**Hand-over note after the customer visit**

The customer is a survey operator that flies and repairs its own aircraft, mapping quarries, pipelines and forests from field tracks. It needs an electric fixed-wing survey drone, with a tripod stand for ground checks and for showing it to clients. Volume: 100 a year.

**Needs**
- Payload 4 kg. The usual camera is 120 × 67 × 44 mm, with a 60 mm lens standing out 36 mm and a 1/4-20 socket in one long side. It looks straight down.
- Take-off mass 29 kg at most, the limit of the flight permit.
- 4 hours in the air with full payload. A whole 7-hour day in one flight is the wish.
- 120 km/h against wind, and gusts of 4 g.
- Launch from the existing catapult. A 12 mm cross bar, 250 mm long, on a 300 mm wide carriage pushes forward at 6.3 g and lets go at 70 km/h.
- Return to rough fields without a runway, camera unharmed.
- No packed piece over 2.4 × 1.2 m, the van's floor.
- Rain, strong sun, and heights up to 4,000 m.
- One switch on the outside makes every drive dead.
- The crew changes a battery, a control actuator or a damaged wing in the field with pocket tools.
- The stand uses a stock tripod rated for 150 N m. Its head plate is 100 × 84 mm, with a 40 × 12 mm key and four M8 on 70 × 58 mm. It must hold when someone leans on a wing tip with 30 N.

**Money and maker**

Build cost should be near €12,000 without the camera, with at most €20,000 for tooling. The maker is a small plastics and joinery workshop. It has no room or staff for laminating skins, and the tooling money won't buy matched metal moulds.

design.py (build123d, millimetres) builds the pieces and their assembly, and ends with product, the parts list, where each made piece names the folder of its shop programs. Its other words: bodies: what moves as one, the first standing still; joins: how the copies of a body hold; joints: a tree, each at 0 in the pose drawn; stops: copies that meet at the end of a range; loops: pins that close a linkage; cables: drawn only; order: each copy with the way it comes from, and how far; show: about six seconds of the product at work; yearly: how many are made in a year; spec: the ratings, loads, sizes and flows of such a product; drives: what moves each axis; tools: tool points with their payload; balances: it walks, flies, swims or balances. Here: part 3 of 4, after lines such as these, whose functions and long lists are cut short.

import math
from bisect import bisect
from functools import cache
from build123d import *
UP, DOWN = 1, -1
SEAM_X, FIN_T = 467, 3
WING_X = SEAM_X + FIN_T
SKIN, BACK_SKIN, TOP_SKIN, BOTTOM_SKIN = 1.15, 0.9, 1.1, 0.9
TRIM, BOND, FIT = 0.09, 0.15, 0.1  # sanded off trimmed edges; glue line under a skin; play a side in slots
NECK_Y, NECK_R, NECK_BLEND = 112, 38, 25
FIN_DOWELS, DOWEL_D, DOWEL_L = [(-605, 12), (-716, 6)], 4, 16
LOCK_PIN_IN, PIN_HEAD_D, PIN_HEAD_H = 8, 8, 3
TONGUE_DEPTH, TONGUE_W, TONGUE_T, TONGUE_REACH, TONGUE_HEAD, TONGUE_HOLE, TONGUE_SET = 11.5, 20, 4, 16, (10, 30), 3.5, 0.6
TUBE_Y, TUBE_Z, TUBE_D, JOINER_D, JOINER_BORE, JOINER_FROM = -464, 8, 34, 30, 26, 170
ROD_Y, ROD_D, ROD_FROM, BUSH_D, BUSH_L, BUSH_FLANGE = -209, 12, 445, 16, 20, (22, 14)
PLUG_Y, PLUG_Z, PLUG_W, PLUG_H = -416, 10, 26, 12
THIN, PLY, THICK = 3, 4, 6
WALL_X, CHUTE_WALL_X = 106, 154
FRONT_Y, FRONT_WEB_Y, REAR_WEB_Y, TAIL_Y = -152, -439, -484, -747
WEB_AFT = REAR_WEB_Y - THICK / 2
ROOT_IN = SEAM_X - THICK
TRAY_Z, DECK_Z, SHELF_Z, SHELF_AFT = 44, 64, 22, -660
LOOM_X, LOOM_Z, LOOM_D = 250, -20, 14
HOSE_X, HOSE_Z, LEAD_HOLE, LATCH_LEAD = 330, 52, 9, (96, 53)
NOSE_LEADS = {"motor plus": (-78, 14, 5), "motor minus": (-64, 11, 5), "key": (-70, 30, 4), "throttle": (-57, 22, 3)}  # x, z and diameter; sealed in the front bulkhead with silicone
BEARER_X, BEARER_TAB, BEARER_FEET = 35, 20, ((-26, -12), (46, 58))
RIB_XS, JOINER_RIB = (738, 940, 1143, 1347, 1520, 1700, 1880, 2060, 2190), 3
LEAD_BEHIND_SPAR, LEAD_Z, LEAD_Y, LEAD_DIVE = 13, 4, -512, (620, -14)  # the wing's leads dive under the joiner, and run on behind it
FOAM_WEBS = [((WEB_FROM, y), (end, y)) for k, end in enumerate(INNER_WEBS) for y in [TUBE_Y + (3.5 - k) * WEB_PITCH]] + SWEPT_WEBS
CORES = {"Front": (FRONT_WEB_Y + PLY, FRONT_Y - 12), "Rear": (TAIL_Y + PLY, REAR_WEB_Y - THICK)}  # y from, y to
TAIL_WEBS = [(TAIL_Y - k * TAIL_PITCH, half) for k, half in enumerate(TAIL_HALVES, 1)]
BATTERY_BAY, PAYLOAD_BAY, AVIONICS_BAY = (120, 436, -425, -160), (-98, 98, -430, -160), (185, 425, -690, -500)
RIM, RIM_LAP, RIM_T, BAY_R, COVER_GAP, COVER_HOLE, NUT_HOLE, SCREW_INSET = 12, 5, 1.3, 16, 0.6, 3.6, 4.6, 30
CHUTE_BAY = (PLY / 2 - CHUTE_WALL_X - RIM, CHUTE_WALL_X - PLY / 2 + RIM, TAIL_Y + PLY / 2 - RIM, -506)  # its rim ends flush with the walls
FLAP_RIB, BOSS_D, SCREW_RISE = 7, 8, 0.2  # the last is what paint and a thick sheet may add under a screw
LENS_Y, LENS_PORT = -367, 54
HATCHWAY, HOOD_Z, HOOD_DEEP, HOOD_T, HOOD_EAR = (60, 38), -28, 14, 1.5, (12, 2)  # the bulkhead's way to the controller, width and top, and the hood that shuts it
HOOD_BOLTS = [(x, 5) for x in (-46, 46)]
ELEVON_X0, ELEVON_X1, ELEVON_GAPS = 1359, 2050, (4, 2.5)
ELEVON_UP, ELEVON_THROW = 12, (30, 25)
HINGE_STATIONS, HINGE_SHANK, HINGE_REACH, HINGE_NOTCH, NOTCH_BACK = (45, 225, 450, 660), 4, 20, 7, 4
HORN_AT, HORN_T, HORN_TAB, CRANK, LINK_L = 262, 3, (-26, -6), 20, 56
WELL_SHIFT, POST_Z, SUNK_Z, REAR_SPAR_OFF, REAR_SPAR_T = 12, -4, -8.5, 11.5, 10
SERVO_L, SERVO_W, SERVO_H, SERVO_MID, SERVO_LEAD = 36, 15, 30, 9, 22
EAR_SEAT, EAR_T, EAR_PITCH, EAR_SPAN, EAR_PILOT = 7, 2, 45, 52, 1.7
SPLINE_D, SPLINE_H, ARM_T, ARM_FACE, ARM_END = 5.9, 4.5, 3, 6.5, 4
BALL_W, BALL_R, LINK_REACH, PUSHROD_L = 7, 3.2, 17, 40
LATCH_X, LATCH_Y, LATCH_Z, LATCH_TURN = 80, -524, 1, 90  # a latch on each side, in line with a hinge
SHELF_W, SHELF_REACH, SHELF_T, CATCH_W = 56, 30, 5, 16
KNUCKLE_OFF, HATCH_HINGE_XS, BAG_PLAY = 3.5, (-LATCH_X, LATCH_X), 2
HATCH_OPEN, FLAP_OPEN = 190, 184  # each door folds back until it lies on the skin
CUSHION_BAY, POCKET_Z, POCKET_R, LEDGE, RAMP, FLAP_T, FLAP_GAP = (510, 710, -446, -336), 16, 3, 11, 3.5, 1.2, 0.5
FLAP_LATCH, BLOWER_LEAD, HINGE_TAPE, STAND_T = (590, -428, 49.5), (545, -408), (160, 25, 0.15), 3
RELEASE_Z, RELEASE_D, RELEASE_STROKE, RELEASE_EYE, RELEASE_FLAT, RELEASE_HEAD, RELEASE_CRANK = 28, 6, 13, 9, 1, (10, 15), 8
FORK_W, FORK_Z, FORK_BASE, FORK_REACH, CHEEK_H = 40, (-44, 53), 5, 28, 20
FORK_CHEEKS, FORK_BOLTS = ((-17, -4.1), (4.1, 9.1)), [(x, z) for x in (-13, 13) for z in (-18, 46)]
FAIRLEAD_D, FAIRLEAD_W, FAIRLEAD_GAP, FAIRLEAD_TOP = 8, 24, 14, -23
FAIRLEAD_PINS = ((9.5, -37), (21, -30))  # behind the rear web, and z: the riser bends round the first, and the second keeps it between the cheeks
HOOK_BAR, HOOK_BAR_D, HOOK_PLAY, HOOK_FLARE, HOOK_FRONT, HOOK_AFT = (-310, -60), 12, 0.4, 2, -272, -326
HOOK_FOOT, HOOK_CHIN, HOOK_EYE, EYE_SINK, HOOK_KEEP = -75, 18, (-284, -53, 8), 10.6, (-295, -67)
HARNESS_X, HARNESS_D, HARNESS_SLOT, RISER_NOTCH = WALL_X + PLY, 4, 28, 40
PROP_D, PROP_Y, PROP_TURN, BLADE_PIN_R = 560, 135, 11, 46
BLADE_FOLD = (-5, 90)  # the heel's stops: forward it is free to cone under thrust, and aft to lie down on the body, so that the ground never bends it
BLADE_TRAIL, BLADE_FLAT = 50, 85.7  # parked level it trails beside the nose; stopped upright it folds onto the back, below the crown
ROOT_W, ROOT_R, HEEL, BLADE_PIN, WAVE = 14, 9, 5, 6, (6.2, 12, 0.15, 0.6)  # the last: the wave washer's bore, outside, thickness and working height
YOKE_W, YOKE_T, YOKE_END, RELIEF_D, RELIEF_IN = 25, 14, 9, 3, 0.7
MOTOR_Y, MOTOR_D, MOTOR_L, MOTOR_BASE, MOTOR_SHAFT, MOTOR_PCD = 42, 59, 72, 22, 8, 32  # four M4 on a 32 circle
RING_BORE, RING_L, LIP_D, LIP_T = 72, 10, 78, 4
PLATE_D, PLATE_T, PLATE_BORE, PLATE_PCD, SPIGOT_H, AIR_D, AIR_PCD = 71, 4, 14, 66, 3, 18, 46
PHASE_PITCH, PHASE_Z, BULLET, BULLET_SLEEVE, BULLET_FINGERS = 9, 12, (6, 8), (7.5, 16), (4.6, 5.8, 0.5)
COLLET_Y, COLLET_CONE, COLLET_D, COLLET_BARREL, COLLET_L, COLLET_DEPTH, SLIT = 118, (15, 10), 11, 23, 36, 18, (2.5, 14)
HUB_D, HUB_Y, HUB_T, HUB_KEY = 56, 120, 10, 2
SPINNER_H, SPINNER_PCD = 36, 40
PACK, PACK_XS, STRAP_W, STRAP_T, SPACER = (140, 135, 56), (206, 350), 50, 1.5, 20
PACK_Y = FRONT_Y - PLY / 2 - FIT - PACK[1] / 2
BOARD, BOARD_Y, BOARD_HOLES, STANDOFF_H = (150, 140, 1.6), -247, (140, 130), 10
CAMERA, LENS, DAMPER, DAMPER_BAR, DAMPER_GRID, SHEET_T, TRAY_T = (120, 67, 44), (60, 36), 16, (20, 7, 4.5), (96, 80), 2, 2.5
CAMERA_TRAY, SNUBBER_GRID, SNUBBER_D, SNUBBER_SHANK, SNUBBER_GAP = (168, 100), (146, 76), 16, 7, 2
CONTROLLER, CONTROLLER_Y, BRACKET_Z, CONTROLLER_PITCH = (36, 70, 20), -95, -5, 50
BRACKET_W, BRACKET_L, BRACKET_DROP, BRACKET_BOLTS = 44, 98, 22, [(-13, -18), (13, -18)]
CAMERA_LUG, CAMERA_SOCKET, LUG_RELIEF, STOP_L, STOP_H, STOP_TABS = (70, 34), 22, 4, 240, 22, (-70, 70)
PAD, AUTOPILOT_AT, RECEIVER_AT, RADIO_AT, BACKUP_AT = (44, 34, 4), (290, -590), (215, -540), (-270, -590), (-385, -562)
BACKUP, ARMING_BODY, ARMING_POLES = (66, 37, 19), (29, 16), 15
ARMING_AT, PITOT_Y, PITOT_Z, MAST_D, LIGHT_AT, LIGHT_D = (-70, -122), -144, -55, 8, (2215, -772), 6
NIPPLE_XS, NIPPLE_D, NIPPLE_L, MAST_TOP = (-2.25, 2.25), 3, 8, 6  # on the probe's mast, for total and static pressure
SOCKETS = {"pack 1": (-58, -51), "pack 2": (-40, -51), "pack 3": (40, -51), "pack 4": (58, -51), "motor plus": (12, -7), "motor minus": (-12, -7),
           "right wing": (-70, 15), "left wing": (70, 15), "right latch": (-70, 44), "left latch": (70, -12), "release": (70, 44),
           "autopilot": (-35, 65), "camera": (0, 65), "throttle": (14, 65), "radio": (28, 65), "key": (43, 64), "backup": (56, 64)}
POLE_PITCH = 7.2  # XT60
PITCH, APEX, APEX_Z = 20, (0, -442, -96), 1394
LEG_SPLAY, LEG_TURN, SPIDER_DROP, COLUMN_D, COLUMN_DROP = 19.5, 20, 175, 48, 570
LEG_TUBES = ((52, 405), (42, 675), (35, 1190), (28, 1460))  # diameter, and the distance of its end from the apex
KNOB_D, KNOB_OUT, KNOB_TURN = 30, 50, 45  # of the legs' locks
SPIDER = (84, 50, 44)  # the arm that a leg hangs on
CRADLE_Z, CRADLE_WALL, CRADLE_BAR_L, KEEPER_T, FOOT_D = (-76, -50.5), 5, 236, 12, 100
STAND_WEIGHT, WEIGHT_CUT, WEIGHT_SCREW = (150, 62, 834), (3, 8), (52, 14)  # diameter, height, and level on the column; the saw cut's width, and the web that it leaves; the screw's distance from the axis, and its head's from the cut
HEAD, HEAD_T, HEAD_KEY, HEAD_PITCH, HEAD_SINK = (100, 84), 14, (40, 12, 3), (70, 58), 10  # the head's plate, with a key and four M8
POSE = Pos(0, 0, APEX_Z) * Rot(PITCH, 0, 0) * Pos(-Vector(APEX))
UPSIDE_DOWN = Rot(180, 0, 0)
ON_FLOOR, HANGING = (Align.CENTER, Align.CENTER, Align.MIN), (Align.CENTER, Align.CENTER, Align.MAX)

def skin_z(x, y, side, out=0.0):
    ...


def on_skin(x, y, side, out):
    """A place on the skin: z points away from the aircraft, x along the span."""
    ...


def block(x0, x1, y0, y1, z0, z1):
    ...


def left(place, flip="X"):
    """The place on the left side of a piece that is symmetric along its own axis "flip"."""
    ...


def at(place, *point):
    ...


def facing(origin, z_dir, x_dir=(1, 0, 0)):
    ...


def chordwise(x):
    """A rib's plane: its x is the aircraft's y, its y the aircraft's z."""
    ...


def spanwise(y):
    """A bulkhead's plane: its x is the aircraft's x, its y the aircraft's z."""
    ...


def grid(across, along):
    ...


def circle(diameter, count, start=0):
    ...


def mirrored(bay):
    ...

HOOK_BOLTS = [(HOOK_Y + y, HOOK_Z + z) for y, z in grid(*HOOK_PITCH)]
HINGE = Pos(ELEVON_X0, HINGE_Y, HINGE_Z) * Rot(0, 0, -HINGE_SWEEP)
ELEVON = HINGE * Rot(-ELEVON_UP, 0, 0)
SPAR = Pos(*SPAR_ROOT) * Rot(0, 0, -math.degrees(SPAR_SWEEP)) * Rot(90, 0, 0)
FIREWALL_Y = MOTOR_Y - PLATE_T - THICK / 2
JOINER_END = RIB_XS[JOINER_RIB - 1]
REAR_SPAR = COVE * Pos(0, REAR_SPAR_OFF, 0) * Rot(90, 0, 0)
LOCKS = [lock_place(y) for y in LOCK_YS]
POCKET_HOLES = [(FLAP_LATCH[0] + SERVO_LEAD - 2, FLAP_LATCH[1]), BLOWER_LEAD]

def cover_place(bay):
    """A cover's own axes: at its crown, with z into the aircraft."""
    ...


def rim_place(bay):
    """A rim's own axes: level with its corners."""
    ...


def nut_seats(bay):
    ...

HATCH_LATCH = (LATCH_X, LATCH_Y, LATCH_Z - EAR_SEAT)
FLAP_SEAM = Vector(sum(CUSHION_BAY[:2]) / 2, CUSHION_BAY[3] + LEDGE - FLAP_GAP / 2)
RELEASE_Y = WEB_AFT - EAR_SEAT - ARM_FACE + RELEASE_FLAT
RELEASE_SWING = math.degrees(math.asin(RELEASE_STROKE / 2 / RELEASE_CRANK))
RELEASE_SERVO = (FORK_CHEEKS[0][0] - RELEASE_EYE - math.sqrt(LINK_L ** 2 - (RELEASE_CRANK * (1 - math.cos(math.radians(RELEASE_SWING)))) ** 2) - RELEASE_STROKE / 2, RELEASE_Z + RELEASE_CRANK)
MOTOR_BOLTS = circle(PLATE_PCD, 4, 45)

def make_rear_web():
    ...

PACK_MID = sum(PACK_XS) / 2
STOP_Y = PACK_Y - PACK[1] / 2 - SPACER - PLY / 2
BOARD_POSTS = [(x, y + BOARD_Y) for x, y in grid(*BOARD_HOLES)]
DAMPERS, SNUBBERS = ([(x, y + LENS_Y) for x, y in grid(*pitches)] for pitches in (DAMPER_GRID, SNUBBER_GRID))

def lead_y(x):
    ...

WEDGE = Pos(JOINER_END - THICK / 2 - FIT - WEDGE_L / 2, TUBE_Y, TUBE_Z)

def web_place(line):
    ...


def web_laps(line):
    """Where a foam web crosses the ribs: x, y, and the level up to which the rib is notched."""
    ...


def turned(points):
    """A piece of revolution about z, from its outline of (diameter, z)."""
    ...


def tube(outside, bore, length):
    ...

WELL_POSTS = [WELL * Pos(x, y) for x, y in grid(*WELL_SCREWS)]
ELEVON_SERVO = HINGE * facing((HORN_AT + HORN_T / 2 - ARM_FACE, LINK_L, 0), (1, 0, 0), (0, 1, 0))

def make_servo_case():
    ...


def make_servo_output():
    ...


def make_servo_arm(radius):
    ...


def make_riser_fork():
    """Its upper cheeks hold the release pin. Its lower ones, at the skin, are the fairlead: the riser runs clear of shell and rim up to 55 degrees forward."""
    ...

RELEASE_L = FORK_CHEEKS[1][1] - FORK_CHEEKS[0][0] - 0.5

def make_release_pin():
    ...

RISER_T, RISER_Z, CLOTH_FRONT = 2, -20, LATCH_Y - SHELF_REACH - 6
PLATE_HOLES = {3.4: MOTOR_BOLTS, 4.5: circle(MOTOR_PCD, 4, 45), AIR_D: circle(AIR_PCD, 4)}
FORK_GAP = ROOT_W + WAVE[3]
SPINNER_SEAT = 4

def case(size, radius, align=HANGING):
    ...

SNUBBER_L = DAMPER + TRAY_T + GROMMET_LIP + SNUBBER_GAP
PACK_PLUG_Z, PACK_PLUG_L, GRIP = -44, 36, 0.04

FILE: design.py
def make_pitot_socket():
    with BuildPart() as part:
        Box(18, 2 * (PITOT_Y - FRONT_Y - PLY / 2), 20)
        chamfer(part.edges().filter_by(Axis.Z).group_by(Axis.Y)[-1], 3)
        Hole(MAST_D / 2 + FIT)
    return part.part


def make_pitot_probe():
    with BuildPart() as part:
        add(turned([(0, MAST_TOP), (MAST_D, MAST_TOP), (MAST_D, PITOT_Z - 4), (0, PITOT_Z - 4)]))
        with Locations(*[(x, 0, MAST_TOP) for x in NIPPLE_XS]):
            Cylinder(NIPPLE_D / 2, NIPPLE_L, align=ON_FLOOR)
        with Locations(facing((0, 0, PITOT_Z), (0, 1, 0))):
            add(turned([(0, 0), (5, 0), (5, 70), (3, 76), (1.5, 76), (1.5, 60), (0, 60)]))
    return part.part


def make_tip_light():
    return turned([(0, -5), (LIGHT_D - 0.1, -5), (LIGHT_D - 0.1, 0), (18, 0), (17, 2), (11, 4.5), (0, 5.5)])


HEAD_BOLTS = [(x, APEX[1] + y) for x, y in grid(*HEAD_PITCH)]


def make_stand_weight():
    """7.5 kg, slid up the tripod's column from below, and taken off to fold the legs. One saw cut runs on through the bore to a thin web, so that the screw can close it on the column."""
    (diameter, high, _), (cut, web), (out, seat) = STAND_WEIGHT, WEIGHT_CUT, WEIGHT_SCREW
    with BuildPart() as part:
        add(tube(diameter, COLUMN_D + 0.06, high))
        with Locations((web, 0)):
            Box(diameter, cut, high, align=ON_FLOOR, mode=Mode.SUBTRACT)
        with Locations(facing((out, 0, high / 2), (0, 1, 0))):
            Cylinder(4.5, seat, align=ON_FLOOR, mode=Mode.SUBTRACT)
            Cylinder(4, 18, align=HANGING, mode=Mode.SUBTRACT)  # M8
        with Locations(facing((out, seat, high / 2), (0, 1, 0))):
            Cylinder(7.5, diameter / 2, align=ON_FLOOR, mode=Mode.SUBTRACT)
    return part.part


def make_tripod():
    hub_z = APEX_Z - SPIDER_DROP
    with BuildPart() as part:
        with Locations((0, 0, APEX_Z)):
            Cylinder(18, 70, rotation=(0, 90, 0))  # the tilt joint, locked by teeth
            add(turned([(0, -8), (52, -8), (60, -16), (60, -70), (COLUMN_D, -70), (COLUMN_D, -COLUMN_DROP), (0, -COLUMN_DROP)]))
        with Locations((0, 0, hub_z)):
            Cylinder(SPIDER[1] - 8, SPIDER[2])
            with PolarLocations(SPIDER[0] / 2, 3, LEG_TURN + 90):
                Box(*SPIDER)
        for turn in range(LEG_TURN + 90, 360, 120):
            line = [(0, -SPIDER_DROP - 8)]
            for (diameter, end), start in zip(LEG_TUBES, [SPIDER_DROP + 8, *(end for _, end in LEG_TUBES)]):
                lock = diameter + (14 if start > 400 else 2)
                line += [(diameter, -start), (diameter, 40 - end), (lock, 38 - end), (lock, -end)]
            with Locations(Pos(0, 0, APEX_Z) * Rot(0, 0, turn) * Rot(0, -LEG_SPLAY, 0)):
                add(turned([*line, (0, -LEG_TUBES[-1][1])]))
                with Locations(*[Rot(0, 0, KNOB_TURN) * facing((0, 0, 19 - end), (1, 0, 0), (0, 1, 0)) for _, end in LEG_TUBES[1:3]]):
                    add(turned([(0, 0), (20, 0), (20, KNOB_OUT - 18), (KNOB_D, KNOB_OUT - 16), (KNOB_D, KNOB_OUT - 3), (KNOB_D - 6, KNOB_OUT), (0, KNOB_OUT)]))
                with Locations((0, 0, (18 - APEX_Z) / math.cos(math.radians(LEG_SPLAY)))):
                    Sphere(18)
            with Locations(Rot(0, 0, turn) * Pos((APEX_Z - 18) * math.tan(math.radians(LEG_SPLAY)), 0)):
                add(turned([(0, 0), (FOOT_D, 0), (FOOT_D, 5), (30, 14), (0, 14)]))
        with Locations(POSE * Pos(0, APEX[1], CRADLE_Z[0])):
            add(case((*HEAD, HEAD_T), 8))
            Box(*HEAD_KEY, align=ON_FLOOR)
        with Locations(*[POSE * Pos(x, y, CRADLE_Z[0]) for x, y in HEAD_BOLTS]):
            Hole(4, HEAD_T + 1)  # M8
    return part.part


def make_cradle():
    """A closed box as wide as the head's plate, keyed and bolted to it: 30 N on a wing tip pull 400 N in a bolt, and twist the box by 2 degrees, with 15 MPa. It carries the bar for the launch hooks, and a pad under the spar"""
    (y, z), (low, high), half, aft = HOOK_BAR, CRADLE_Z, HEAD[0] / 2, APEX[1] - HEAD[1] / 2
    with BuildPart() as part:
        add(block(-half, half, aft, y + 14, low, high))
        fillet(part.edges().filter_by(Axis.Y), 2)
        add(block(CRADLE_WALL - half, half - CRADLE_WALL, aft, y - 10, low + CRADLE_WALL, high - CRADLE_WALL), mode=Mode.SUBTRACT)  # the powder leaves by its aft end
        with Locations(*[(*bolt, low) for bolt in HEAD_BOLTS]):
            Cylinder(12.5, high - low, align=ON_FLOOR)
        with Locations((0, TUBE_Y, low)):
            Cylinder(8, high - low, align=ON_FLOOR)
        with Locations((0, LENS_Y, low)):  # the camera looks through a walled port, so that it can be checked on the stand
            Cylinder(LENS_PORT / 2 + CRADLE_WALL, high - low, align=ON_FLOOR)
            Cylinder(LENS_PORT / 2, high - low, align=ON_FLOOR, mode=Mode.SUBTRACT)
        with Locations(on_skin(0, TUBE_Y, DOWN, SKIN + 0.05)):
            Cylinder(15, 7, align=ON_FLOOR)
        with Locations(facing((0, y, z), (1, 0, 0), (0, 1, 0))):
            Hole(HOOK_BAR_D / 2 + FIT, HEAD[0])
        with Locations(*[(*bolt, high) for bolt in HEAD_BOLTS]):
            CounterBoreHole(4.5, 8.5, HEAD_SINK)
        with Locations((0, APEX[1], low)):
            Box(HEAD_KEY[0] + 0.6, HEAD_KEY[1] + 0.4, CRADLE_WALL, align=ON_FLOOR, mode=Mode.SUBTRACT)
    return part.part


KEEP_AT = (HOOK_KEEP[0] - HOOK_BAR[0], HOOK_KEEP[1] - HOOK_BAR[1])


def make_keeper():
    """An end collar of the bar, bonded with the aircraft in place; a thumb screw draws the launch hook against it"""
    with BuildPart() as part:
        with BuildSketch():
            Circle(HOOK_BAR_D / 2 + 4)
            with Locations(KEEP_AT):
                Circle(7)
            make_hull()
            Circle(HOOK_BAR_D / 2 + FIT, mode=Mode.SUBTRACT)
            with Locations(KEEP_AT):
                Circle(2.5, mode=Mode.SUBTRACT)  # for an M4 heat-set insert
        extrude(amount=KEEPER_T / 2, both=True)
    return part.part


def make_cradle_bar():
    return tube(HOOK_BAR_D, 8, CRADLE_BAR_L)


# ======== Standard fasteners

def screw(outline_, key, depth):
    with BuildPart() as part:
        add(turned(outline_))
        with BuildSketch(Plane.XY.offset(outline_[0][1])):
            RegularPolygon(key / 2, 6, major_radius=False)
        extrude(amount=-depth, mode=Mode.SUBTRACT)
    return part.part


def shank(d, length):
    return [(d, 0.35 - length), (d - 0.7, -length), (0, -length)]


def button_screw(d, length):  # ISO 7380
    head, high, key = {3: (5.7, 1.65, 2), 4: (7.6, 2.2, 2.5)}[d]
    return screw([(0, high), (0.5 * head, high), (0.9 * head, 0.45 * high), (head, 0.15 * high), (head, 0), (d, 0), *shank(d, length)], key, 0.6 * high)


def cap_screw(d, length):  # ISO 4762
    head, key = {3: (5.5, 2.5), 8: (13, 6)}[d]
    return screw([(0, d), (0.9 * head, d), (head, 0.9 * d), (head, 0), (d, 0), *shank(d, length)], key, 0.55 * d)


def make_shoulder_screw():  # ISO 7379, M5; its shoulder is as long as the yoke is wide
    d, end = BLADE_PIN - 0.02, -YOKE_W
    return screw([(0, 4.5), (9.2, 4.5), (10, 4.1), (10, 0), (5.6, 0), (5.6, -2), (d, -2), (d, end + 0.2), (d - 0.4, end), (3.9, end), (3.9, end - 2.4), (5, end - 2.4), *shank(5, YOKE_W + 9.5)], 3, 2.4)


def make_thumb_screw():  # DIN 464 M4 x 10
    return turned([(0, 9.5), (15.2, 9.5), (16, 9.1), (16, 6.4), (15.2, 6), (8, 6), (8, 0), (4, 0), *shank(4, 10)])


def sunk_screw(length):  # ISO 10642 M3
    return screw([(0, 0), (6.72, 0), (3, -1.86), *shank(3, length)], 2, 1.3)


def tapping_screw():  # 2.2 x 6.5
    return turned([(0, 1.8), (2.8, 1.8), (4.2, 1), (4.2, 0), (2.2, 0), (2.2, -4.7), (0.4, -6.5), (0, -6.5)])


def hexagon(flats, high, bore):
    with BuildPart() as part:
        with BuildSketch():
            RegularPolygon(flats / 2, 6, major_radius=False)
            Circle(bore / 2, mode=Mode.SUBTRACT)
        extrude(amount=high)
    return part.part


def lock_nut(d):  # ISO 10511
    flats, body, high = {4: (7, 3.2, 5), 5: (8, 4.7, 6.2), 8: (13, 6.8, 9.2)}[d]
    with BuildPart() as part:
        add(hexagon(flats, body, d))
        add(turned([(d, body), (0.94 * flats, body), (0.8 * flats, high), (d, high)]))
    return part.part


WASHERS = {4: (4.3, 9, 0.8), 5: (5.3, 10, 1), 8: (8.4, 16, 1.6)}  # ISO 7089
LARGE_WASHER = (4.3, SNUBBER_D, 1.2)


def washer(bore, outside, thickness):
    return turned([(bore, 0), (outside, 0), (outside, thickness), (bore, thickness)])


def insert(d, length):
    return turned([(d, 0), (d + 1, 0), (d + 1, -length), (d, -length)])


HEXAGON_STANDOFF_M = 3  # thread, major diameter
HEXAGON_STANDOFF_L = STANDOFF_H
HEXAGON_STANDOFF_AF = 5.5  # width across flats
HEXAGON_STANDOFF_DEPTH = 5.0  # thread depth from each end


def make_standoff():
    with BuildPart() as standoff:
        Cylinder(0.59 * HEXAGON_STANDOFF_AF, HEXAGON_STANDOFF_L, align=ON_FLOOR)
        chamfer(standoff.edges().filter_by(GeomType.CIRCLE), 0.08 * HEXAGON_STANDOFF_AF)  # turned ends, which cut the hexagon's corners
        with BuildSketch():
            RegularPolygon(HEXAGON_STANDOFF_AF / 2, 6, major_radius=False, rotation=30)
        extrude(amount=HEXAGON_STANDOFF_L, mode=Mode.INTERSECT)
        with Locations((0, 0, 0), (0, 0, HEXAGON_STANDOFF_L - HEXAGON_STANDOFF_DEPTH)):
            Cylinder(HEXAGON_STANDOFF_M / 2, HEXAGON_STANDOFF_DEPTH, align=ON_FLOOR, mode=Mode.SUBTRACT)
    return standoff.part


def dowel(d, length):  # ISO 2338
    return turned([(0, 0), (0.8 * d, 0), (d, 0.1 * d), (d, length - 0.1 * d), (0.8 * d, length), (0, length)])


def make_jam_nut():  # ISO 4035 M3
    return hexagon(5.5, 1.5, 3)


def make_pushrod():
    return turned([(0, 0), (3, 0), *shank(3, PUSHROD_L)])


# ======== How it goes together; places and ways are given for the right side, in the aircraft's axes

PLACES, JOINS, BODIES, JOINTS, STOPS, LOOPS, DRIVES, CABLES = {}, [], {"airframe": []}, [], [], [], [], []
RIGHT, LEFT = 1, -1
HANDS = {RIGHT: "Right", LEFT: "Left"}
X, Y, Z = Vector(1, 0, 0), Vector(0, 1, 0), Vector(0, 0, 1)


def own(place, *way):
    return at(place, *way) - place.position


class Bench:
    """One group of the assembly: it sets each copy in its place, and lists its way in, its joins and its joints."""

    def __init__(self, name, side=RIGHT):
        self.name, self.side, self.hand, self.steps = name, side, HANDS[side], []

    def point(self, p):
        return [round(c, 4) for c in at(POSE, self.side * p.X, p.Y, p.Z)]

    def way(self, v):
        return [round(c, 6) for c in own(POSE, self.side * v.X, v.Y, v.Z)]

    def place(self, name, place, flip="X", body=None, **joins):
        PLACES.setdefault(name, []).append(POSE * (place if self.side == RIGHT else left(place, flip)))
        copy = f"{name}-{len(PLACES[name])}"
        if body:
            BODIES.setdefault(body, []).append(copy)
        self.join(copy, **joins)
        return copy

    def join(self, copy, **joins):
        JOINS.extend([copy, other, kind] for kind, others in joins.items() for other in others)

    def step(self, copies, *moves, **more):
        if len(moves) == 1:
            more.update({"from": self.way(moves[0].normalized()), "travel": round(moves[0].length)})
        elif moves:
            more["path"] = [self.way(move) for move in moves]
        self.steps.append({"put": copies, **more})

    def put(self, name, place, *moves, **how):
        copy = self.place(name, place, **how)
        self.step([copy], *moves)
        return copy

    def screw(self, name, place, travel=14, **how):
        return self.put(name, place, own(place, 0, 0, travel), **how)

    def bolt(self, d, length, place, grip):
        self.screw(f"Button screw M{d}x{length}", place, length + 2)
        back = place * Pos(0, 0, -grip) * UPSIDE_DOWN
        self.screw(f"Washer M{d}", back, length - grip + 1)
        self.screw(f"Lock nut M{d}", back * Pos(0, 0, WASHERS[d][2]), length - grip + 1)

    def take(self, group, *moves):
        self.steps.append({"group": group.name, "steps": group.steps})
        self.step([f"@{group.name}"], *moves)

    def joint(self, name, on, place, kind="hinge", **more):
        """About or along the place's own z; the body that it moves bears its name."""
        JOINTS.append({"name": name, "type": kind, "on": on, "moves": name, "at": self.point(place.position), "axis": [self.side * c for c in self.way(own(place, 0, 0, 1))], **more})

    def cable(self, d, finish, *corners):
        """Straight runs, and bends of three diameters' radius or more."""
        corners = [Vector(c) for c in corners]
        runs = [b - a for a, b in zip(corners, corners[1:])]
        through = [(corners[0], runs[0])]
        for corner, before, after in zip(corners[1:], runs, runs[1:]):
            back = max(3.1 * d * math.tan(math.radians(before.get_angle(after)) / 2), d)
            through += [(corner - before.normalized() * back, before), (corner + after.normalized() * back, after)]
        through.append((corners[-1], runs[-1]))
        CABLES.append({"d": d, "finish": finish, "through": [["airframe", self.point(p), self.way(v.normalized())] for p, v in through]})


SERVO_ARMS = {CRANK: "Servo arm", RELEASE_CRANK: "Short servo arm"}


def servo(bench, name, place, arm_angle, travel, radius=CRANK):
    """A servo with its arm, as a group. Gives the group, the arm's copy and the place of its eye."""
    group, turn = Bench(f"{name} with arm", bench.side), place * Rot(0, 0, arm_angle)
    parts = [group.place("Servo case", place, "Y"), group.place("Servo output", turn, "Y", name)]
    group.step(parts)
    arm = group.screw(SERVO_ARMS[radius], turn, flip="Y", body=name, press=parts[1:])
    group.screw("Button screw M3x6", turn * Pos(0, 0, ARM_FACE), body=name)
    bench.joint(name, "airframe", place, range=travel)
    DRIVES.append({"joint": name, "by": parts, "rated": 1, "peak": 2, "speed": 500})
    return group, arm, turn * Pos(radius, 0, ARM_FACE)


def ear_screws(bench, place):
    for way in (1, -1):
        bench.screw("Tapping screw", place * Pos(SERVO_MID + way * EAR_PITCH / 2, 0, EAR_T - EAR_SEAT), 8)

def linkage(bench, name, driver, driven, crank, far, *moves):
    """A pushrod between two ball links: from the end of the servo's arm to the far point."""
    near = crank * Pos(0, 0, BALL_W / 2)
    axis, run, group = own(near, 0, 0, 1), (far - near.position).normalized(), Bench(name, bench.side)
    ends = [(facing(near.position, axis, run), driver), (facing(far, axis, -run), driven)]
    group.put("Pushrod", facing(near.position + run * (LINK_L + PUSHROD_L) / 2, run, axis), body=name)
    for end, body in ends:
        group.put("Jam nut", end * facing((LINK_REACH, 0, 0), X, Z), own(end, -12, 0, 0), body=name)
        group.step([group.place("Ball link", end, "Y", name), group.place("Link ball", end, "Y", body)], own(end, -12, 0, 0))
    bench.take(group, *moves)
    for end, body in ends:
        bench.screw("Button screw M3x10", end * Pos(0, 0, BALL_W / 2), 12, body=body)
    bench.joint(name, driver, near)
    LOOPS.append({"between": [name, driven], "at": bench.point(far), "axis": bench.way(axis)})


def latch(bench, name, holder, seat, place, base, flip="Y"):
    """The servo whose arm holds a door shut, on its holder, as a group. Gives the group and the arm's copy."""
    unit = Bench(f"{name} unit", bench.side)
    unit.put(holder, seat, flip=flip, glue=[base])
    group, arm, _ = servo(unit, name, place, 90, [-LATCH_TURN, 0])
    unit.take(group, own(place, 0, 0, 30))
    ear_screws(unit, place)
    return unit, arm


def door_joint(bench, name, hinge, lid, arm, skin, **more):
    bench.joint(name, "airframe", hinge, range=[0, DOORS[name]], after=dict.fromkeys(LATCHES[name], -LATCH_TURN), holds_by=[arm, lid], **more)
    STOPS.append({"joint": name, "at": DOORS[name], "between": [lid, skin]})


def hang_hatch(main, shell):
    """On two hinges along its aft edge, and two latches near its front one."""
    skins = [on_skin(x, CHUTE_BAY[2], DOWN, SKIN) for x in HATCH_HINGE_XS]
    ends = [at(place, 0, 0, KNUCKLE_OFF) for place in skins]
    lid, arms = main.put("Parachute hatch", Location(), Z * -60, body="hatch"), []
    for end, place in zip(ends, skins):
        up = own(place, 0, 0, -1)
        hinge = facing(end, up - X * up.X, X)
        main.step([main.place("Fixed hinge leaf", hinge, glue=[shell]), main.place("Moving hinge leaf", hinge, body="hatch", glue=[lid])], Z * -20)
    for half, name in zip((mirror_of(main, side) for side in HANDS), LATCHES["hatch"]):
        unit, arm = latch(half, name, "Latch bracket", Pos(LATCH_X + SERVO_MID, LATCH_Y, LATCH_Z), facing(HATCH_LATCH, -Z), "Rear web-1", "X")
        half.take(unit, X * 28, Y * -25, Z * 100)
        arms.append(arm)
    door_joint(main, "hatch", facing(ends[0], -X, Y), lid, arms[0], shell)


def hang_flap(wing, skin):
    """Latched to its servo, whose stand is then bonded in line; a tape along its front edge is its hinge."""
    name, (x, y, _) = f"{wing.hand.lower()} flap", FLAP_LATCH
    wing.put(f"{wing.hand} air cushion", Location(), Z * 60, glue=[skin])  # only its foot is bonded
    unit, arm = latch(wing, *LATCHES[name], "Latch stand", Pos(x + SERVO_MID, y, POCKET_Z + FIT), Pos(*FLAP_LATCH), skin)
    lid = unit.put(f"{wing.hand} cushion flap", Location(), X * -CATCH_W, Z * 30, body=name)
    wing.take(unit, Z * 70)
    tape = wing.put(f"{wing.hand} hinge tape", Location(), Z * 10, glue=[skin, lid])
    door_joint(wing, name, FLAP_HINGE, lid, arm, skin, flexes=tape)


def mirror_of(bench, side):
    """The same group, seen from one side."""
    other = Bench(bench.name, side)
    other.steps = bench.steps
    return other


def build_release(frame):
    place = facing((RELEASE_SERVO[0], WEB_AFT - EAR_SEAT, RELEASE_SERVO[1]), -Y)
    group, _, crank = servo(frame, "release servo", place, RELEASE_SWING - 90, [round(-2 * RELEASE_SWING, 1), 0], RELEASE_CRANK)
    frame.take(group, Y * -30)
    ear_screws(frame, place)
    fairlead = Bench("fork with fairlead")
    fork = fairlead.put("Riser fork", spanwise(WEB_AFT))
    for behind, z in FAIRLEAD_PINS:
        fairlead.screw("Fairlead pin", facing((-FAIRLEAD_W / 2, WEB_AFT - behind, z), X, Y), FAIRLEAD_W + 1, press=[fork])
    frame.take(fairlead, Y * -20)
    for x, z in FORK_BOLTS:
        frame.bolt(4, 20, facing((x, WEB_AFT - FORK_BASE, z), -Y), FORK_BASE + THICK)
    pin = facing((FORK_CHEEKS[0][0], RELEASE_Y, RELEASE_Z), X, -Y)
    copy = frame.put("Release pin", pin, X * -RELEASE_L - X, Y * -20, body="release pin")
    frame.joint("release pin", "airframe", pin, "slide", range=[-RELEASE_STROKE, 0])
    STOPS.append({"joint": "release pin", "at": 0, "between": [copy, fork]})
    linkage(frame, "release link", "release servo", "release pin", crank, at(pin, RELEASE_FLAT + BALL_W / 2, 0, -RELEASE_EYE), Y * -20)


def build_deck(frame, walls):
    """The deck between its two bulkheads, which it gives back. The screws from above are bonded, and serve as studs once the top is on."""
    group = Bench("deck with board")
    deck = group.put("Payload deck", Pos(0, 0, DECK_Z + PLY / 2), glue=walls)
    for posts, name, high in ((BOARD_POSTS, "Standoff", STANDOFF_H), (DAMPERS, "Damper", DAMPER)):
        for x, y in posts:
            group.put(name, Pos(x, y, DECK_Z - high), Z * -10)
            group.screw("Button screw M3x8" if name == "Standoff" else "Button screw M4x8", Pos(x, y, DECK_Z + PLY), glue=[deck])
    for x, y in SNUBBERS:
        group.screw("Snubber", Pos(x, y, DECK_Z) * UPSIDE_DOWN, glue=[deck])
        group.screw("Button screw M4x12", Pos(x, y, DECK_Z + PLY))
    board = group.screw("Power board", BOARD_PLACE)
    for x, y in grid(*BOARD_HOLES):
        group.screw("Button screw M3x6", BOARD_PLACE * Pos(x, y, BOARD[2]))
    for name in ("motor plus", "motor minus"):  # bedded in silicone once the lug is tight
        group.screw("Terminal boot", BOARD_PLACE * Pos(*SOCKETS[name], BOARD[2]), glue=[board])
    ends = [group.put(name, spanwise(y), Y * way * 10, glue=[deck, *walls]) for name, y, way in (("Front web", FRONT_WEB_Y, -1), ("Front bulkhead", FRONT_Y, 1))]
    for bolts, along in ((BRACKET_BOLTS, X), (HOOD_BOLTS, Z)):
        for x, z in bolts:
            group.put("Anchor nut", facing((x, FRONT_Y + PLY / 2, z), -Y, along), Y * 10, glue=ends[1:])
    frame.take(group, Z * 130)
    return ends


def build_frame(frame):
    """The egg-crate of the centre body, with all that is fast to it. Gives the plates that both shells lie on, the walls under each core, the keel and the pitot socket."""
    rear = frame.put("Rear web", spanwise(REAR_WEB_Y))
    build_release(frame)
    sides = [mirror_of(frame, side) for side in HANDS]
    walls = [half.put("Bay wall", chordwise(WALL_X), Y * 20, flip="Z", glue=[rear]) for half in sides]
    chute_walls = [half.put("Parachute wall", chordwise(CHUTE_WALL_X), Y * -20, flip="Z", glue=[rear]) for half in sides]
    keel = frame.put("Keel", chordwise(0), Y * 20, glue=[rear])
    frame.put("Carry-through tube", facing((-SEAM_X, TUBE_Y, TUBE_Z), X, Y), X * 2 * SEAM_X, glue=[*walls, keel])
    web, front = build_deck(frame, walls)
    frame.join(keel, glue=[web])
    tail = frame.put("Tail bulkhead", spanwise(TAIL_Y), Z * 130, glue=chute_walls)
    tail_webs = [frame.put(f"Tail web {n}", spanwise(y), Z * 60, glue=chute_walls) for n, (y, half) in enumerate(TAIL_WEBS, 1) if half > CHUTE_WALL_X]
    ribs, shelves = [], []
    for half, wall, chute_wall in zip(sides, walls, chute_walls):
        half.put("Launch hook", chordwise(WALL_X + PLY), X * 10, flip="Z")
        for y, z in HOOK_BOLTS:
            half.bolt(4, 16, facing((WALL_X + 1.5 * PLY, y, z), X, Y), 2 * PLY)
        tray = half.put("Battery tray", Pos(0, 0, TRAY_Z + PLY / 2), X * 10, Z * 60, flip="Z", glue=[wall, web, front])
        half.put("Battery stop", spanwise(STOP_Y) * Pos(PACK_MID, TRAY_Z), Z * -80, glue=[tray])
        shelves.append(half.put("Avionics shelf", Pos(0, 0, SHELF_Z + PLY / 2), X * 10, Z * 60, flip="Z", glue=[chute_wall, rear]))
        rib = half.put("Root rib", chordwise(SEAM_X - THICK / 2), X * 20, flip="Z", glue=[rear, web, front, tail, tray, shelves[-1], "Carry-through tube-1"])
        half.put("Rod bush", facing((SEAM_X - BUSH_L, ROD_Y, TUBE_Z), X, Y), X * -10, glue=[rib])
        half.put("Root facing", chordwise(SEAM_X + FIN_T / 2), X * 10, flip="Z", glue=[rib])
        half.put("Wing socket", WING_PLUG, X * -12, glue=[rib])
        for y, z in FIN_DOWELS:
            half.put("Dowel", facing((ROOT_IN, y, z), X, Y), X * 10, glue=[rib])
        for k, place in enumerate(LOCKS, 1):
            lock = Bench(f"{half.hand.lower()} lock {k}", half.side)
            copy = lock.put("Lock block", place, flip="Y", glue=[rib])
            lock.screw("Insert M4", place * Pos(-LOCK_PIN_IN, 0, -PIN_HEAD_H), press=[copy])  # all inserts are set with heat
            half.take(lock, own(place, 0, 0, 30))
        ribs.append(rib)

    mount = Bench("firewall on its bearers")
    firewall = mount.put("Firewall", spanwise(FIREWALL_Y))
    for x, z in MOTOR_BOLTS:
        mount.put("Anchor nut", facing((x, FIREWALL_Y - THICK / 2, z), Y, (z, 0, -x)), Y * -10, glue=[firewall])
    for way in (1, -1):
        mount.put("Motor bearer", chordwise(way * BEARER_X), Y * -10, glue=[firewall, front])
    frame.take(mount, Y * 10)

    plate_ = Bench("controller on its plate")
    plate_.put("Controller plate", Pos(0, FRONT_Y - PLY / 2, BRACKET_Z))
    plate_.put("Controller", Pos(0, CONTROLLER_Y, BRACKET_Z + SHEET_T), Z * 10)
    for way in (1, -1):
        plate_.screw("Button screw M3x6", facing((0, CONTROLLER_Y + way * CONTROLLER_PITCH / 2, BRACKET_Z), -Z))
    frame.take(plate_, Y * -10, Z * 4, Y * -92, Z * -80)
    for x, z in BRACKET_BOLTS:
        frame.screw("Button screw M3x10", facing((x, FRONT_Y - PLY / 2 - SHEET_T, z), -Y))
    socket = frame.put("Pitot socket", Pos(HOSE_X, PITOT_Y, -4), Y * 20, glue=[front])
    pad = frame.put("Foam pad", Pos(*AUTOPILOT_AT, SHELF_Z - PAD[2] / 2), Z * -60, glue=shelves[:1])
    frame.put("Autopilot", Pos(*AUTOPILOT_AT, SHELF_Z - PAD[2]), Z * -60, glue=[pad])
    frame.put("Satellite receiver", Pos(*RECEIVER_AT, SHELF_Z + PLY), Z * 60, glue=shelves[:1])
    frame.put("Radio", Pos(*RADIO_AT, SHELF_Z), Z * -60, glue=shelves[1:])
    frame.put("Backup cell", Pos(*BACKUP_AT, SHELF_Z), Z * -60, glue=shelves[1:])
    return [firewall, rear, web, front, tail, *tail_webs, *walls, *chute_walls, *ribs], {"Front": walls, "Rear": chute_walls}, keel, socket


BAY_NAMES = {BATTERY_BAY: "Right battery", mirrored(BATTERY_BAY): "Left battery", PAYLOAD_BAY: "Payload", AVIONICS_BAY: "Right avionics", mirrored(AVIONICS_BAY): "Left avionics"}


def build_shells(main, plates, walls, keel):
    belly = Bench("belly")
    shell = belly.put("Lower shell", Location(), glue=[*plates, keel])
    last_web = belly.put(f"Tail web {len(TAIL_WEBS)}", spanwise(TAIL_WEBS[-1][0]), Z * 20, glue=[shell])  # it crosses no wall
    for bay, name in BAY_NAMES.items():
        rim_ = belly.put(f"{name} rim", rim_place(bay), Z * 30, glue=[shell])
        for seat in nut_seats(bay):
            belly.put("Anchor nut", seat * Pos(0, 0, -RIM_T - BOND), own(seat, 0, 0, -10), glue=[rim_])
    belly.put("Parachute rim", rim_place(CHUTE_BAY), Z * 30, glue=[shell])
    belly.put("Arming socket", ARMING, own(ARMING, 0, 0, -20), glue=[shell])
    tapes = [belly.put(f"{hand} nose tape", Location(), Y * -15, Z * 30, glue=[shell]) for hand in HANDS.values()]
    main.take(belly, Z * -100)
    hang_hatch(main, shell)
    main.put("Parachute", Location(), Z * 140)
    main.step([main.place("Riser", Location())], in_place="threaded")
    neck_ring = main.put("Neck ring", SHAFT * Pos(0, 0, NECK_Y - RING_L), Z * 60, glue=[shell])
    back = Bench("back")
    upper = back.put("Upper shell", Location(), glue=[shell, neck_ring, last_web, *tapes, *plates])
    for name in CORES:
        core = back.put(f"{name} core", Location(), Z * -90, glue=[upper])
        back.put(f"{name} core cloth", Location(), Z * -90, glue=[core, *walls[name]])
    main.take(back, Z * 120)


def build_drive(main):
    motor = Bench("motor on its plate")
    motor.put("Motor plate", SHAFT * Pos(0, 0, MOTOR_Y - PLATE_T))
    parts = [motor.place("Motor stator", SHAFT * Pos(0, 0, MOTOR_Y)), motor.place("Motor rotor", PROPELLER * Pos(0, 0, MOTOR_Y), body="propeller")]
    motor.step(parts, Y * 20)
    for x, y in PLATE_HOLES[4.5]:
        motor.screw("Button screw M4x12", SHAFT * Pos(x, y, MOTOR_Y - PLATE_T - SPIGOT_H) * UPSIDE_DOWN)
    main.take(motor, Y * 90)
    for x, y in MOTOR_BOLTS:
        main.screw("Cap screw M3x16", SHAFT * Pos(x, y, MOTOR_Y), 95)
    for place in PHASE_PLUGS:
        main.put("Phase plug", place, Y * -55, Z * -80, press=["Controller-1"])
    main.put("Hood", spanwise(FRONT_Y - PLY / 2), Y * -25, Z * -100)
    for x, z in HOOD_BOLTS:
        main.screw("Button screw M3x10", facing((x, FRONT_Y - PLY / 2 - HOOD_EAR[1], z), -Y))
    main.joint("propeller", "airframe", PROPELLER * Pos(0, 0, PROP_Y))
    DRIVES.append({"joint": "propeller", "by": parts, "rated": 3, "peak": 4.5, "speed": 36000})

    main.screw("Collet", PROPELLER * Pos(0, 0, COLLET_Y), 25, body="propeller", clamp=parts[1:])  # 13 N m on the nut grips three times the motor's peak
    main.screw("Hub", PROPELLER * Pos(0, 0, HUB_Y), 40, body="propeller")
    rotor = Bench("yoke with blades")
    yoke = rotor.put("Yoke", PROPELLER * Pos(0, 0, PROP_Y), body="propeller")
    for k in (1, 2):
        pin = PROPELLER * Rot(0, 0, 180 * (k - 1)) * Pos(BLADE_PIN_R, 0, PROP_Y) * Rot(90, 0, 0)
        blade = rotor.put("Blade", pin * Pos(0, 0, WAVE[3] / 2 - 0.02), own(pin, 22, 0, 0), body=f"blade {k}")
        spring = rotor.put("Wave washer", pin * Pos(0, 0, -FORK_GAP / 2), own(pin, 0, 20, 0), body="propeller")
        rotor.screw("Shoulder screw", pin * Pos(0, 0, YOKE_W / 2), 36, body="propeller")
        cheek = pin * UPSIDE_DOWN * Pos(0, 0, YOKE_W / 2)
        rotor.screw("Washer M5", cheek, body="propeller")
        rotor.screw("Lock nut M5", cheek * Pos(0, 0, WASHERS[5][2]), body="propeller")
        main.joint(f"blade {k}", "propeller", pin * UPSIDE_DOWN, range=[BLADE_FOLD[0], BLADE_FLAT], after={"propeller": PROP_TURN + 180 * k - 270}, holds_by=[spring, blade])
        STOPS.extend({"joint": f"blade {k}", "at": end, "between": [blade, other]} for end, other in ((BLADE_FOLD[0], yoke), (BLADE_FLAT, "Upper shell-1")))
    main.take(rotor, Y * 30)
    main.screw("Washer M8", PROPELLER * Pos(0, 0, PROP_Y + YOKE_T / 2), body="propeller")
    main.screw("Lock nut M8", PROPELLER * Pos(0, 0, PROP_Y + YOKE_T / 2 + WASHERS[8][2]), body="propeller")
    main.screw("Spinner", PROPELLER * Pos(0, 0, HUB_Y + HUB_T), 30, body="propeller")
    for x, y in circle(SPINNER_PCD, 2, 90):
        main.screw("Cap screw M3x10", PROPELLER * Pos(x, y, HUB_Y + HUB_T + SPINNER_SEAT), 30, body="propeller")


def build_elevon(wing, spar):
    name = f"{wing.hand.lower()} elevon"
    group = Bench(f"{name} with hinges", wing.side)
    elevon = group.put(f"{wing.hand} elevon", ELEVON, body=name)
    group.put("Horn", ELEVON * chordwise(HORN_AT), own(ELEVON, 0, 0, -15), flip="Z", body=name, glue=[elevon])
    for s in HINGE_STATIONS:
        halves = [group.place("Fixed hinge point", HINGE * Pos(s, 0, 0), glue=[spar]), group.place("Moving hinge point", ELEVON * Pos(s, 0, 0), body=name, glue=[elevon])]
        group.step(halves, own(ELEVON, 0, 35, 0))
    wing.take(group, own(HINGE, 0, -14, 0), Y * -80)
    wing.joint(name, "airframe", HINGE * chordwise(HORN_AT), range=ELEVON_TRAVEL)

    mount = Bench(f"{name} servo on its cover", wing.side)
    mount.put(f"{wing.hand} servo cover", Location())
    unit, _, crank = servo(mount, f"{name} servo", ELEVON_SERVO, -90 - ELEVON_UP, ELEVON_TRAVEL)
    mount.take(unit, Z * 40)
    ear_screws(mount, ELEVON_SERVO)
    wing.take(mount, Z * -40)
    for post in WELL_POSTS:
        wing.screw("Sunk screw M3x10", post * facing((0, 0, SUNK_Z), -Z))
    linkage(wing, f"{name} link", f"{name} servo", name, crank, at(ELEVON, HORN_AT + HORN_T / 2 + BALL_W / 2, 0, -CRANK), Z * -20)


def build_wing(side):
    wing = Bench(f"{HANDS[side].lower()} wing", side)
    spar = wing.put("Main spar", SPAR, flip="Z")
    wedge = wing.put("Joiner wedge", WEDGE, Y * -20, flip="Z", glue=[spar])
    ribs = {x: wing.put(f"Wing rib {n}", chordwise(x), Z * 80, flip="Z", glue=[spar]) for n, x in enumerate(RIB_XS, 1)}
    root = wing.put("Wing root rib", chordwise(WING_X + THICK / 2), X * -20, flip="Z", glue=[spar])
    rear = wing.put("Rear spar", REAR_SPAR, Y * -60, flip="Z", glue=[rib for x, rib in ribs.items() if ELEVON_X0 < x < ELEVON_X1])
    caps = [wing.put(f"{name} spar cap", SPAR, Z * 20 * way, flip="Z", glue=[spar]) for name, way in (("Upper", UP), ("Lower", DOWN))]
    for place in LOCKS:
        wing.put("Tongue", place * Pos(0, 0, -TONGUE_DEPTH), X * 25, Z * 30, flip="Z", glue=[root])
    wing.put("Wing plug", WING_PLUG, X * 20, glue=[root])
    wing.put("Joiner", facing((JOINER_FROM, TUBE_Y, TUBE_Z), X, Y), X * -700, glue=[root, wedge, *(rib for x, rib in ribs.items() if x <= JOINER_END)])

    bottom, webs = Bench(f"{wing.name} bottom", side), []
    lower = bottom.put(f"{wing.hand} lower skin", Location(), glue=[root, rear, caps[1], *ribs.values()])
    tape = bottom.put(f"{wing.hand} wing tape", Location(), Y * -15, Z * 30, glue=[lower])
    for n, line in enumerate(FOAM_WEBS, 1):  # those that cross no rib stand on the skin
        crossed = [ribs[x] for x, _, _ in web_laps(line)]
        webs.append((wing if crossed else bottom).put(f"Foam web {n}", web_place(line), Z * (-100 if crossed else 20), flip="Z", glue=[lower, *crossed]))
    wing.put("Incidence rod", facing((ROD_FROM, ROD_Y, TUBE_Z), X, Y), X * -275, glue=[root, ribs[RIB_XS[0]]])
    wing.take(bottom, Z * -80)

    top = Bench(f"{wing.name} top", side)
    upper = top.put(f"{wing.hand} upper skin", Location(), glue=[lower, tape, root, rear, caps[0], *ribs.values(), *webs])
    frame_ = top.put(f"{wing.hand} servo frame", Location(), Z * -30, glue=[upper])
    for post in WELL_POSTS:
        top.screw("Insert M3", post * facing((0, 0, POST_Z), -Z), press=[frame_])
    wing.take(top, Z * 100)
    hang_flap(wing, upper)
    wing.put(f"{wing.hand} tip light", LIGHT, Z * -10, glue=[lower])
    build_elevon(wing, rear)
    return wing


def build_load(main, socket):
    """What the crew puts in through the belly."""
    tray, group = Pos(0, LENS_Y, DECK_Z - DAMPER - TRAY_T), Bench("camera on its tray")
    copy = group.put("Camera tray", tray)
    for x, y in grid(*SNUBBER_GRID):
        for seat in (Pos(x, y, TRAY_T), Pos(x, y) * UPSIDE_DOWN):
            group.screw("Grommet", tray * seat, glue=[copy])
    group.put("Camera", tray, Z * -50)
    group.screw("Camera screw", tray * facing((0, -CAMERA[1] / 2 - TRAY_T, -CAMERA_SOCKET), -Y))
    main.take(group, Z * -110)
    for x, y in grid(*DAMPER_GRID):
        main.screw("Button screw M4x6", tray * facing((x, y, 0), -Z))
    for x, y in SNUBBERS:
        end = facing((x, y, DECK_Z - SNUBBER_L), -Z)
        main.screw("Large washer M4", end)
        main.screw("Button screw M4x8", end * Pos(0, 0, LARGE_WASHER[2]))
    for half in (mirror_of(main, side) for side in HANDS):
        packs = []
        for x in PACK_XS:
            pack = half.put("Battery", Pos(x, PACK_Y, TRAY_Z), Y * (1 - SPACER), Z * -100)
            for way in (1, -1) * (x == PACK_XS[0]):
                half.put("Foam pad", chordwise(PACK_MID) * Pos(PACK_Y + way * PACK[1] / 4, TRAY_Z - PACK[2] / 2), X * 10, Y * -SPACER, Z * -80, flip="Z", glue=[pack])
            packs.append(pack)
        half.put("Battery spacer", Pos(PACK_MID, STOP_Y + (PLY + SPACER) / 2, TRAY_Z - SPACER / 2), Z * -120, glue=[f"Battery tray-{1 + (half.side == LEFT)}"])  # on hook-and-loop tape
        for x, pack in zip(PACK_XS, packs):
            half.put("Battery plug", Pos(x, PACK_Y - PACK[1] / 2, TRAY_Z + PACK_PLUG_Z), Y * -12, Z * -50, press=[pack])  # plugs hold by their sprung contacts
        half.step([half.place("Battery strap", Pos(PACK_MID, PACK_Y, TRAY_Z))], in_place="threaded")
    for bay, name in BAY_NAMES.items():
        group = Bench(f"{name.lower()} cover")
        cover_ = group.put(f"{name} cover", cover_place(bay))
        if bay == PAYLOAD_BAY:
            group.put("Camera window", on_skin(0, LENS_Y, DOWN, -BOND - 0.25), Z * 10, glue=[cover_])
            main.take(group, Z * -20)
        else:
            main.step([cover_], Z * -20)
        for seat in nut_seats(bay):
            main.screw("Button screw M3x8", seat * Pos(0, 0, BOND + SKIN + SCREW_RISE))
    main.put("Pitot probe", Pos(HOSE_X, PITOT_Y, 0), Z * -50, glue=[socket])  # with silicone, so that a bent one twists out
    main.screw("Arming key", ARMING * Pos(0, 0, 1.5), press=["Arming socket-1"])


def build_stand(main):
    stand, cradle = Bench("stand"), Bench("cradle with bar")
    copy = cradle.put("Cradle", Location())
    bar = cradle.put("Cradle bar", facing((-CRADLE_BAR_L / 2, *HOOK_BAR), X, Y), X * CRADLE_BAR_L, glue=[copy])
    for side in HANDS:
        collar = Bench(f"{HANDS[side].lower()} keeper with insert", side)
        keeper = collar.put("Keeper", chordwise(WALL_X + PLY / 2 - KEEPER_T / 2) * Pos(*HOOK_BAR), flip="Z", glue=[bar])
        collar.screw("Insert M4", facing((WALL_X + PLY / 2, *HOOK_KEEP), X, Y), press=[keeper])
        mirror_of(cradle, side).take(collar, X * 30)
    tripod = stand.put("Tripod", POSE.inverse())
    (_, high, level), (out, seat) = STAND_WEIGHT, WEIGHT_SCREW
    weight = POSE.inverse() * Pos(0, 0, level)
    stand.put("Stand weight", weight, own(weight, 0, 0, -90), clamp=[tripod])
    stand.screw("Cap screw M8x30", weight * facing((out, seat, high / 2), Y), 75)
    stand.take(cradle, Z * 15)
    for x, y in HEAD_BOLTS:
        seat = Pos(x, y, CRADLE_Z[1] - HEAD_SINK)
        stand.screw("Washer M8", seat)
        stand.screw("Cap screw M8x30", seat * Pos(0, 0, WASHERS[8][2]), 45)
    main.take(stand, Y * -30, Z * -100)
    for side in HANDS:  # the third support is the cradle's pad under the spar
        mirror_of(main, side).screw("Thumb screw", facing((WALL_X + 1.5 * PLY, *HOOK_KEEP), X, Y))


DOORS = {"hatch": HATCH_OPEN, "right flap": FLAP_OPEN, "left flap": FLAP_OPEN}
LATCHES = {"hatch": ["hatch latch", "left hatch latch"], "right flap": ["right flap latch"], "left flap": ["left flap latch"]}
FLAP_HINGE = on_skin(FLAP_SEAM.X, FLAP_SEAM.Y, UP, TOP_SKIN + 0.4) * facing((0, 0, 0), -X, Y)
PHASE_PLUGS = [facing((k * PHASE_PITCH, CONTROLLER_Y - CONTROLLER[1] / 2, BRACKET_Z + SHEET_T + PHASE_Z), -Y) for k in (-1, 0, 1)]
ELEVON_TRAVEL = [ELEVON_UP - ELEVON_THROW[0], ELEVON_UP + ELEVON_THROW[1]]
SHAFT = facing((0, 0, 0), Y)
PROPELLER = SHAFT * Rot(0, 0, -PROP_TURN)
BOARD_PLACE = facing((0, BOARD_Y, DECK_Z - STANDOFF_H), -Z, -X)
WING_PLUG = facing((WING_X, PLUG_Y, PLUG_Z), X, Y)
ARMING = on_skin(*ARMING_AT, DOWN, -BOND)
LIGHT = on_skin(*LIGHT_AT, DOWN, BOTTOM_SKIN + FIT)


def build_aircraft():
    main = Bench("aircraft")
    plates, walls, keel, socket = build_frame(main)
    build_shells(main, plates, walls, keel)
    build_drive(main)
    for half in (mirror_of(main, side) for side in HANDS):
        half.put("Fin", chordwise(SEAM_X + FIN_T / 2), X * 20, flip="Z")
        half.take(build_wing(half.side), X * (SEAM_X - JOINER_FROM + 20))
        for place in LOCKS:
            half.screw("Retaining pin", place * Pos(-LOCK_PIN_IN, 0, -PIN_HEAD_H), 25)
    build_load(main, socket)
    build_stand(main)
    return main


AIRCRAFT = build_aircraft()


# ======== Wiring

def pad(name, across=0.0):
    """Where a lead ends on the power board."""
    x, y = SOCKETS[name]
    return at(BOARD_PLACE, x - across, y, BOARD[2])


def under(point, z):
    return Vector(point.X, point.Y, z)


def wire_half(half):
    # The packs' leads come in ahead of the camera tray, which so drops out freely
    plug_y, plug_z = PACK_Y - PACK[1] / 2 - PACK_PLUG_L, TRAY_Z + PACK_PLUG_Z
    for k, (x, socket, across, finish) in enumerate((x, socket, way * POLE_PITCH / 2, finish) for x, socket in zip(PACK_XS, ("pack 1", "pack 2")) for way, finish in ((-1, "red silicone"), (1, "black silicone"))):
        aft, lane, ahead, end = -346 - 4.5 * k, 131 - 4.5 * k, -291 - 4.5 * k, pad(socket, -across)
        half.cable(4, finish, *((*corner, plug_z) for corner in ((x + across, plug_y), (x + across, aft), (lane, aft), (lane, ahead), (end.X, ahead))), end)
    loom = pad("right wing")
    half.cable(6, "grey PVC", loom, under(loom, PLUG_Z), (122, loom.Y, PLUG_Z), (122, PLUG_Y, PLUG_Z), (WING_X - 21, PLUG_Y, PLUG_Z))
    socket, servo_top, (lane, level) = pad(f"{half.hand.lower()} latch"), Vector(HATCH_LATCH) + Vector(SERVO_LEAD, 0, SERVO_H), LATCH_LEAD
    x, y, z = abs(socket.X), socket.Y, socket.Z
    half.cable(2.5, "black PVC", (x, y, z), (x, y, z - 16), (x + 18, y, z - 16), (lane, y - 30, level), (lane, WEB_AFT - 10, level), under(servo_top, level), servo_top)
    start, (dive_x, dive_z) = Vector(WING_X + 20, PLUG_Y, PLUG_Z), LEAD_DIVE
    slack = [at(ELEVON_SERVO, SERVO_MID + ahead, 2, -SERVO_H - off) for ahead, off in ((-22, 44), (-22, 22))]
    for d, lift, count, end in ((3, 1.3, 5, [*slack, at(ELEVON_SERVO, SERVO_MID, 2, -SERVO_H - 22), at(ELEVON_SERVO, SERVO_MID, 2, -SERVO_H)]), (2, -1.7, 9, [at(LIGHT, 0, 0, -13.5), at(LIGHT, 0, 0, -5)])):
        way = [start, start + X * 20, (dive_x - 40, PLUG_Y, dive_z), (dive_x, PLUG_Y, dive_z), (dive_x, LEAD_Y, dive_z), *((x + dx, lead_y(x), LEAD_Z) for x in RIB_XS[:count] for dx in (-10, 10))]
        half.cable(d, "black PVC", *(Vector(point) + Z * lift for point in way), *end)
    for d, dy, (x, y), z in zip((2.5, 3), (-7, 7), POCKET_HOLES, (FLAP_LATCH[2] - SERVO_H, POCKET_Z + FIT)):
        half.cable(d, "black PVC", start + Y * dy, start + Vector(8, dy, 0), (x - 20, y, 2), (x, y, 2), (x, y, z))
    # A front leg of the harness, braided aramid for 12 kN: from the launch hook's eye along the belly, lightly taped, and through the hatch's slot
    y, z, _ = HOOK_EYE
    on_belly = lambda x, y: (x, y, skin_z(x, y, DOWN, SKIN + HARNESS_D / 2 + 0.3))
    half.cable(HARNESS_D, "yellow fabric", (HARNESS_X - 3, y, z), (HARNESS_X + 16, y, z), on_belly(HARNESS_X + 16, y - 30), *(on_belly(HARNESS_X, y) for y in (-370, -430, CHUTE_BAY[3] - RIM - 4)),
               (HARNESS_X, CLOTH_FRONT + 14, -12), (HARNESS_X, CLOTH_FRONT, -12))


def wire_centre(bench):
    for d, socket, shift, end in ((6, "autopilot", -2, (AUTOPILOT_AT[0], AUTOPILOT_AT[1] + 31, 8)), (6, "radio", -2.5, (RADIO_AT[0], RADIO_AT[1] + 25, 10)), (3, "backup", 3, (BACKUP_AT[0], BACKUP_AT[1] + BACKUP[1] / 2, 12))):
        start, lane, x, way = pad(socket), 124 + 1.5 * shift, LOOM_X + shift, math.copysign(1, end[0])
        run = [(80, -205 + 2 * shift, -8), (lane, -205 + 2 * shift, -8), (lane, -255, LOOM_Z), (lane, -412 + 2 * shift, LOOM_Z), (x, -412 + 2 * shift, LOOM_Z), (x, -500 + shift, LOOM_Z)]
        bench.cable(d, "grey PVC", start, under(start, -8), *((way * x, y, z) for x, y, z in run), (end[0], -526 + shift, end[2]), end)
    start, foot = pad("release"), Vector(RELEASE_SERVO[0] + SERVO_LEAD, WEB_AFT - EAR_SEAT + SERVO_H, RELEASE_SERVO[1])
    bench.cable(2.5, "black PVC", start, under(start, foot.Z), (-97, start.Y, foot.Z), (-97, -427, foot.Z), (foot.X, -427, foot.Z), foot)
    camera = pad("camera")
    bench.cable(3, "black PVC", camera, under(camera, 26), (camera.X, LENS_Y + CAMERA[1] / 2, 26))

    def into_nose(name, finish, turn_y, end, by=()):
        start, (x, z, d) = pad(name), NOSE_LEADS[name]
        last = (x, end.Y, end.Z) if end.X == side else under(end, z)
        bench.cable(d, finish, start, under(start, z), *((across, turn_y, z) for across in (*by, x)), (x, FRONT_Y + 10, z), last, end)
    # Through the front bulkhead to the arming socket, and by the left bearer's window into the controller's side
    side, poles, loops = -CONTROLLER[0] / 2, [at(ARMING, way * ARMING_POLES / 2, 0, -12.5) for way in (-1, 1)], at(ARMING, 0, 4, -12.5)
    into_nose("motor plus", "red silicone", -200, poles[0])
    into_nose("key", "black PVC", -170, loops)
    into_nose("motor minus", "black silicone", -196, Vector(side, -100, 11))
    into_nose("throttle", "black PVC", -173, Vector(side, -111, 11), by=[-26])
    bench.cable(5, "red silicone", poles[1], under(poles[1], 3), (side, poles[1].Y, 3))
    # The phases run aft from the stator's foot, away from the can, and turn back into the controller where the payload bay lets a hand reach their plugs
    for k, place, finish in zip((-1, 0, 1), PHASE_PLUGS, ("red silicone", "yellow silicone", "black silicone")):
        end, root = at(place, 0, 0, BULLET_SLEEVE[1]), Vector(4.2 * k, MOTOR_Y, 19.5)
        bench.cable(4, finish, root, root - Y * 30, (end.X, -40, 34), (end.X, end.Y - 16, 34), end - Y * 16, end)
    aft = CONTROLLER_Y - CONTROLLER[1] / 2  # the encoder's lead follows them, and plugs in beside them
    bench.cable(3, "black PVC", (19.5, MOTOR_Y, 0), (19.5, MOTOR_Y - 30, 0), (15, -40, 33), (15, aft - 31, 33), (15, aft - 31, 12), (15, aft, 12))
    x, y = AUTOPILOT_AT
    hose = [(HOSE_X, PITOT_Y, MAST_TOP + NIPPLE_L), (HOSE_X, PITOT_Y, HOSE_Z), (HOSE_X, -518, HOSE_Z), (x + 32, -518, 8), (x + 32, y + 25, 8)]
    for across in NIPPLE_XS:
        bench.cable(4, "clear silicone", *(Vector(corner) + X * across for corner in hose))
    bench.cable(3, "black PVC", (RECEIVER_AT[0], RECEIVER_AT[1] - 27, 31), (RECEIVER_AT[0], y - 10, 31), (RECEIVER_AT[0], y - 10, 8), (x - 42, y - 10, 8))


for hand in HANDS:
    wire_half(Bench("wiring", hand))
wire_centre(Bench("wiring"))


def copies(piece, name):
    return [place * piece for place in PLACES[name]]


if __name__ == "__main__":
    assembly = Compound(children=[
        *copies(make_rear_web(), "Rear web"),  # Rear web
        *copies(make_servo_case(), "Servo case"),  # Servo case
        *copies(make_servo_output(), "Servo output"),  # Servo output

        *copies(make_servo_arm(RELEASE_CRANK), "Short servo arm"),  # Short servo arm
        *copies(make_servo_arm(CRANK), "Servo arm"),  # Servo arm
        *copies(button_screw(3, 6), "Button screw M3x6"),  # Button screw M3x6
        *copies(tapping_screw(), "Tapping screw"),  # Tapping screw
        *copies(make_riser_fork(), "Riser fork"),  # Riser fork
        *copies(dowel(FAIRLEAD_D, FAIRLEAD_W), "Fairlead pin"),  # Fairlead pin
        *copies(button_screw(4, 20), "Button screw M4x20"),  # Button screw M4x20
        *copies(washer(*WASHERS[4]), "Washer M4"),  # Washer M4
        *copies(lock_nut(4), "Lock nut M4"),  # Lock nut M4
        *copies(make_release_pin(), "Release pin"),  # Release pin
        *copies(make_pushrod(), "Pushrod"),  # Pushrod
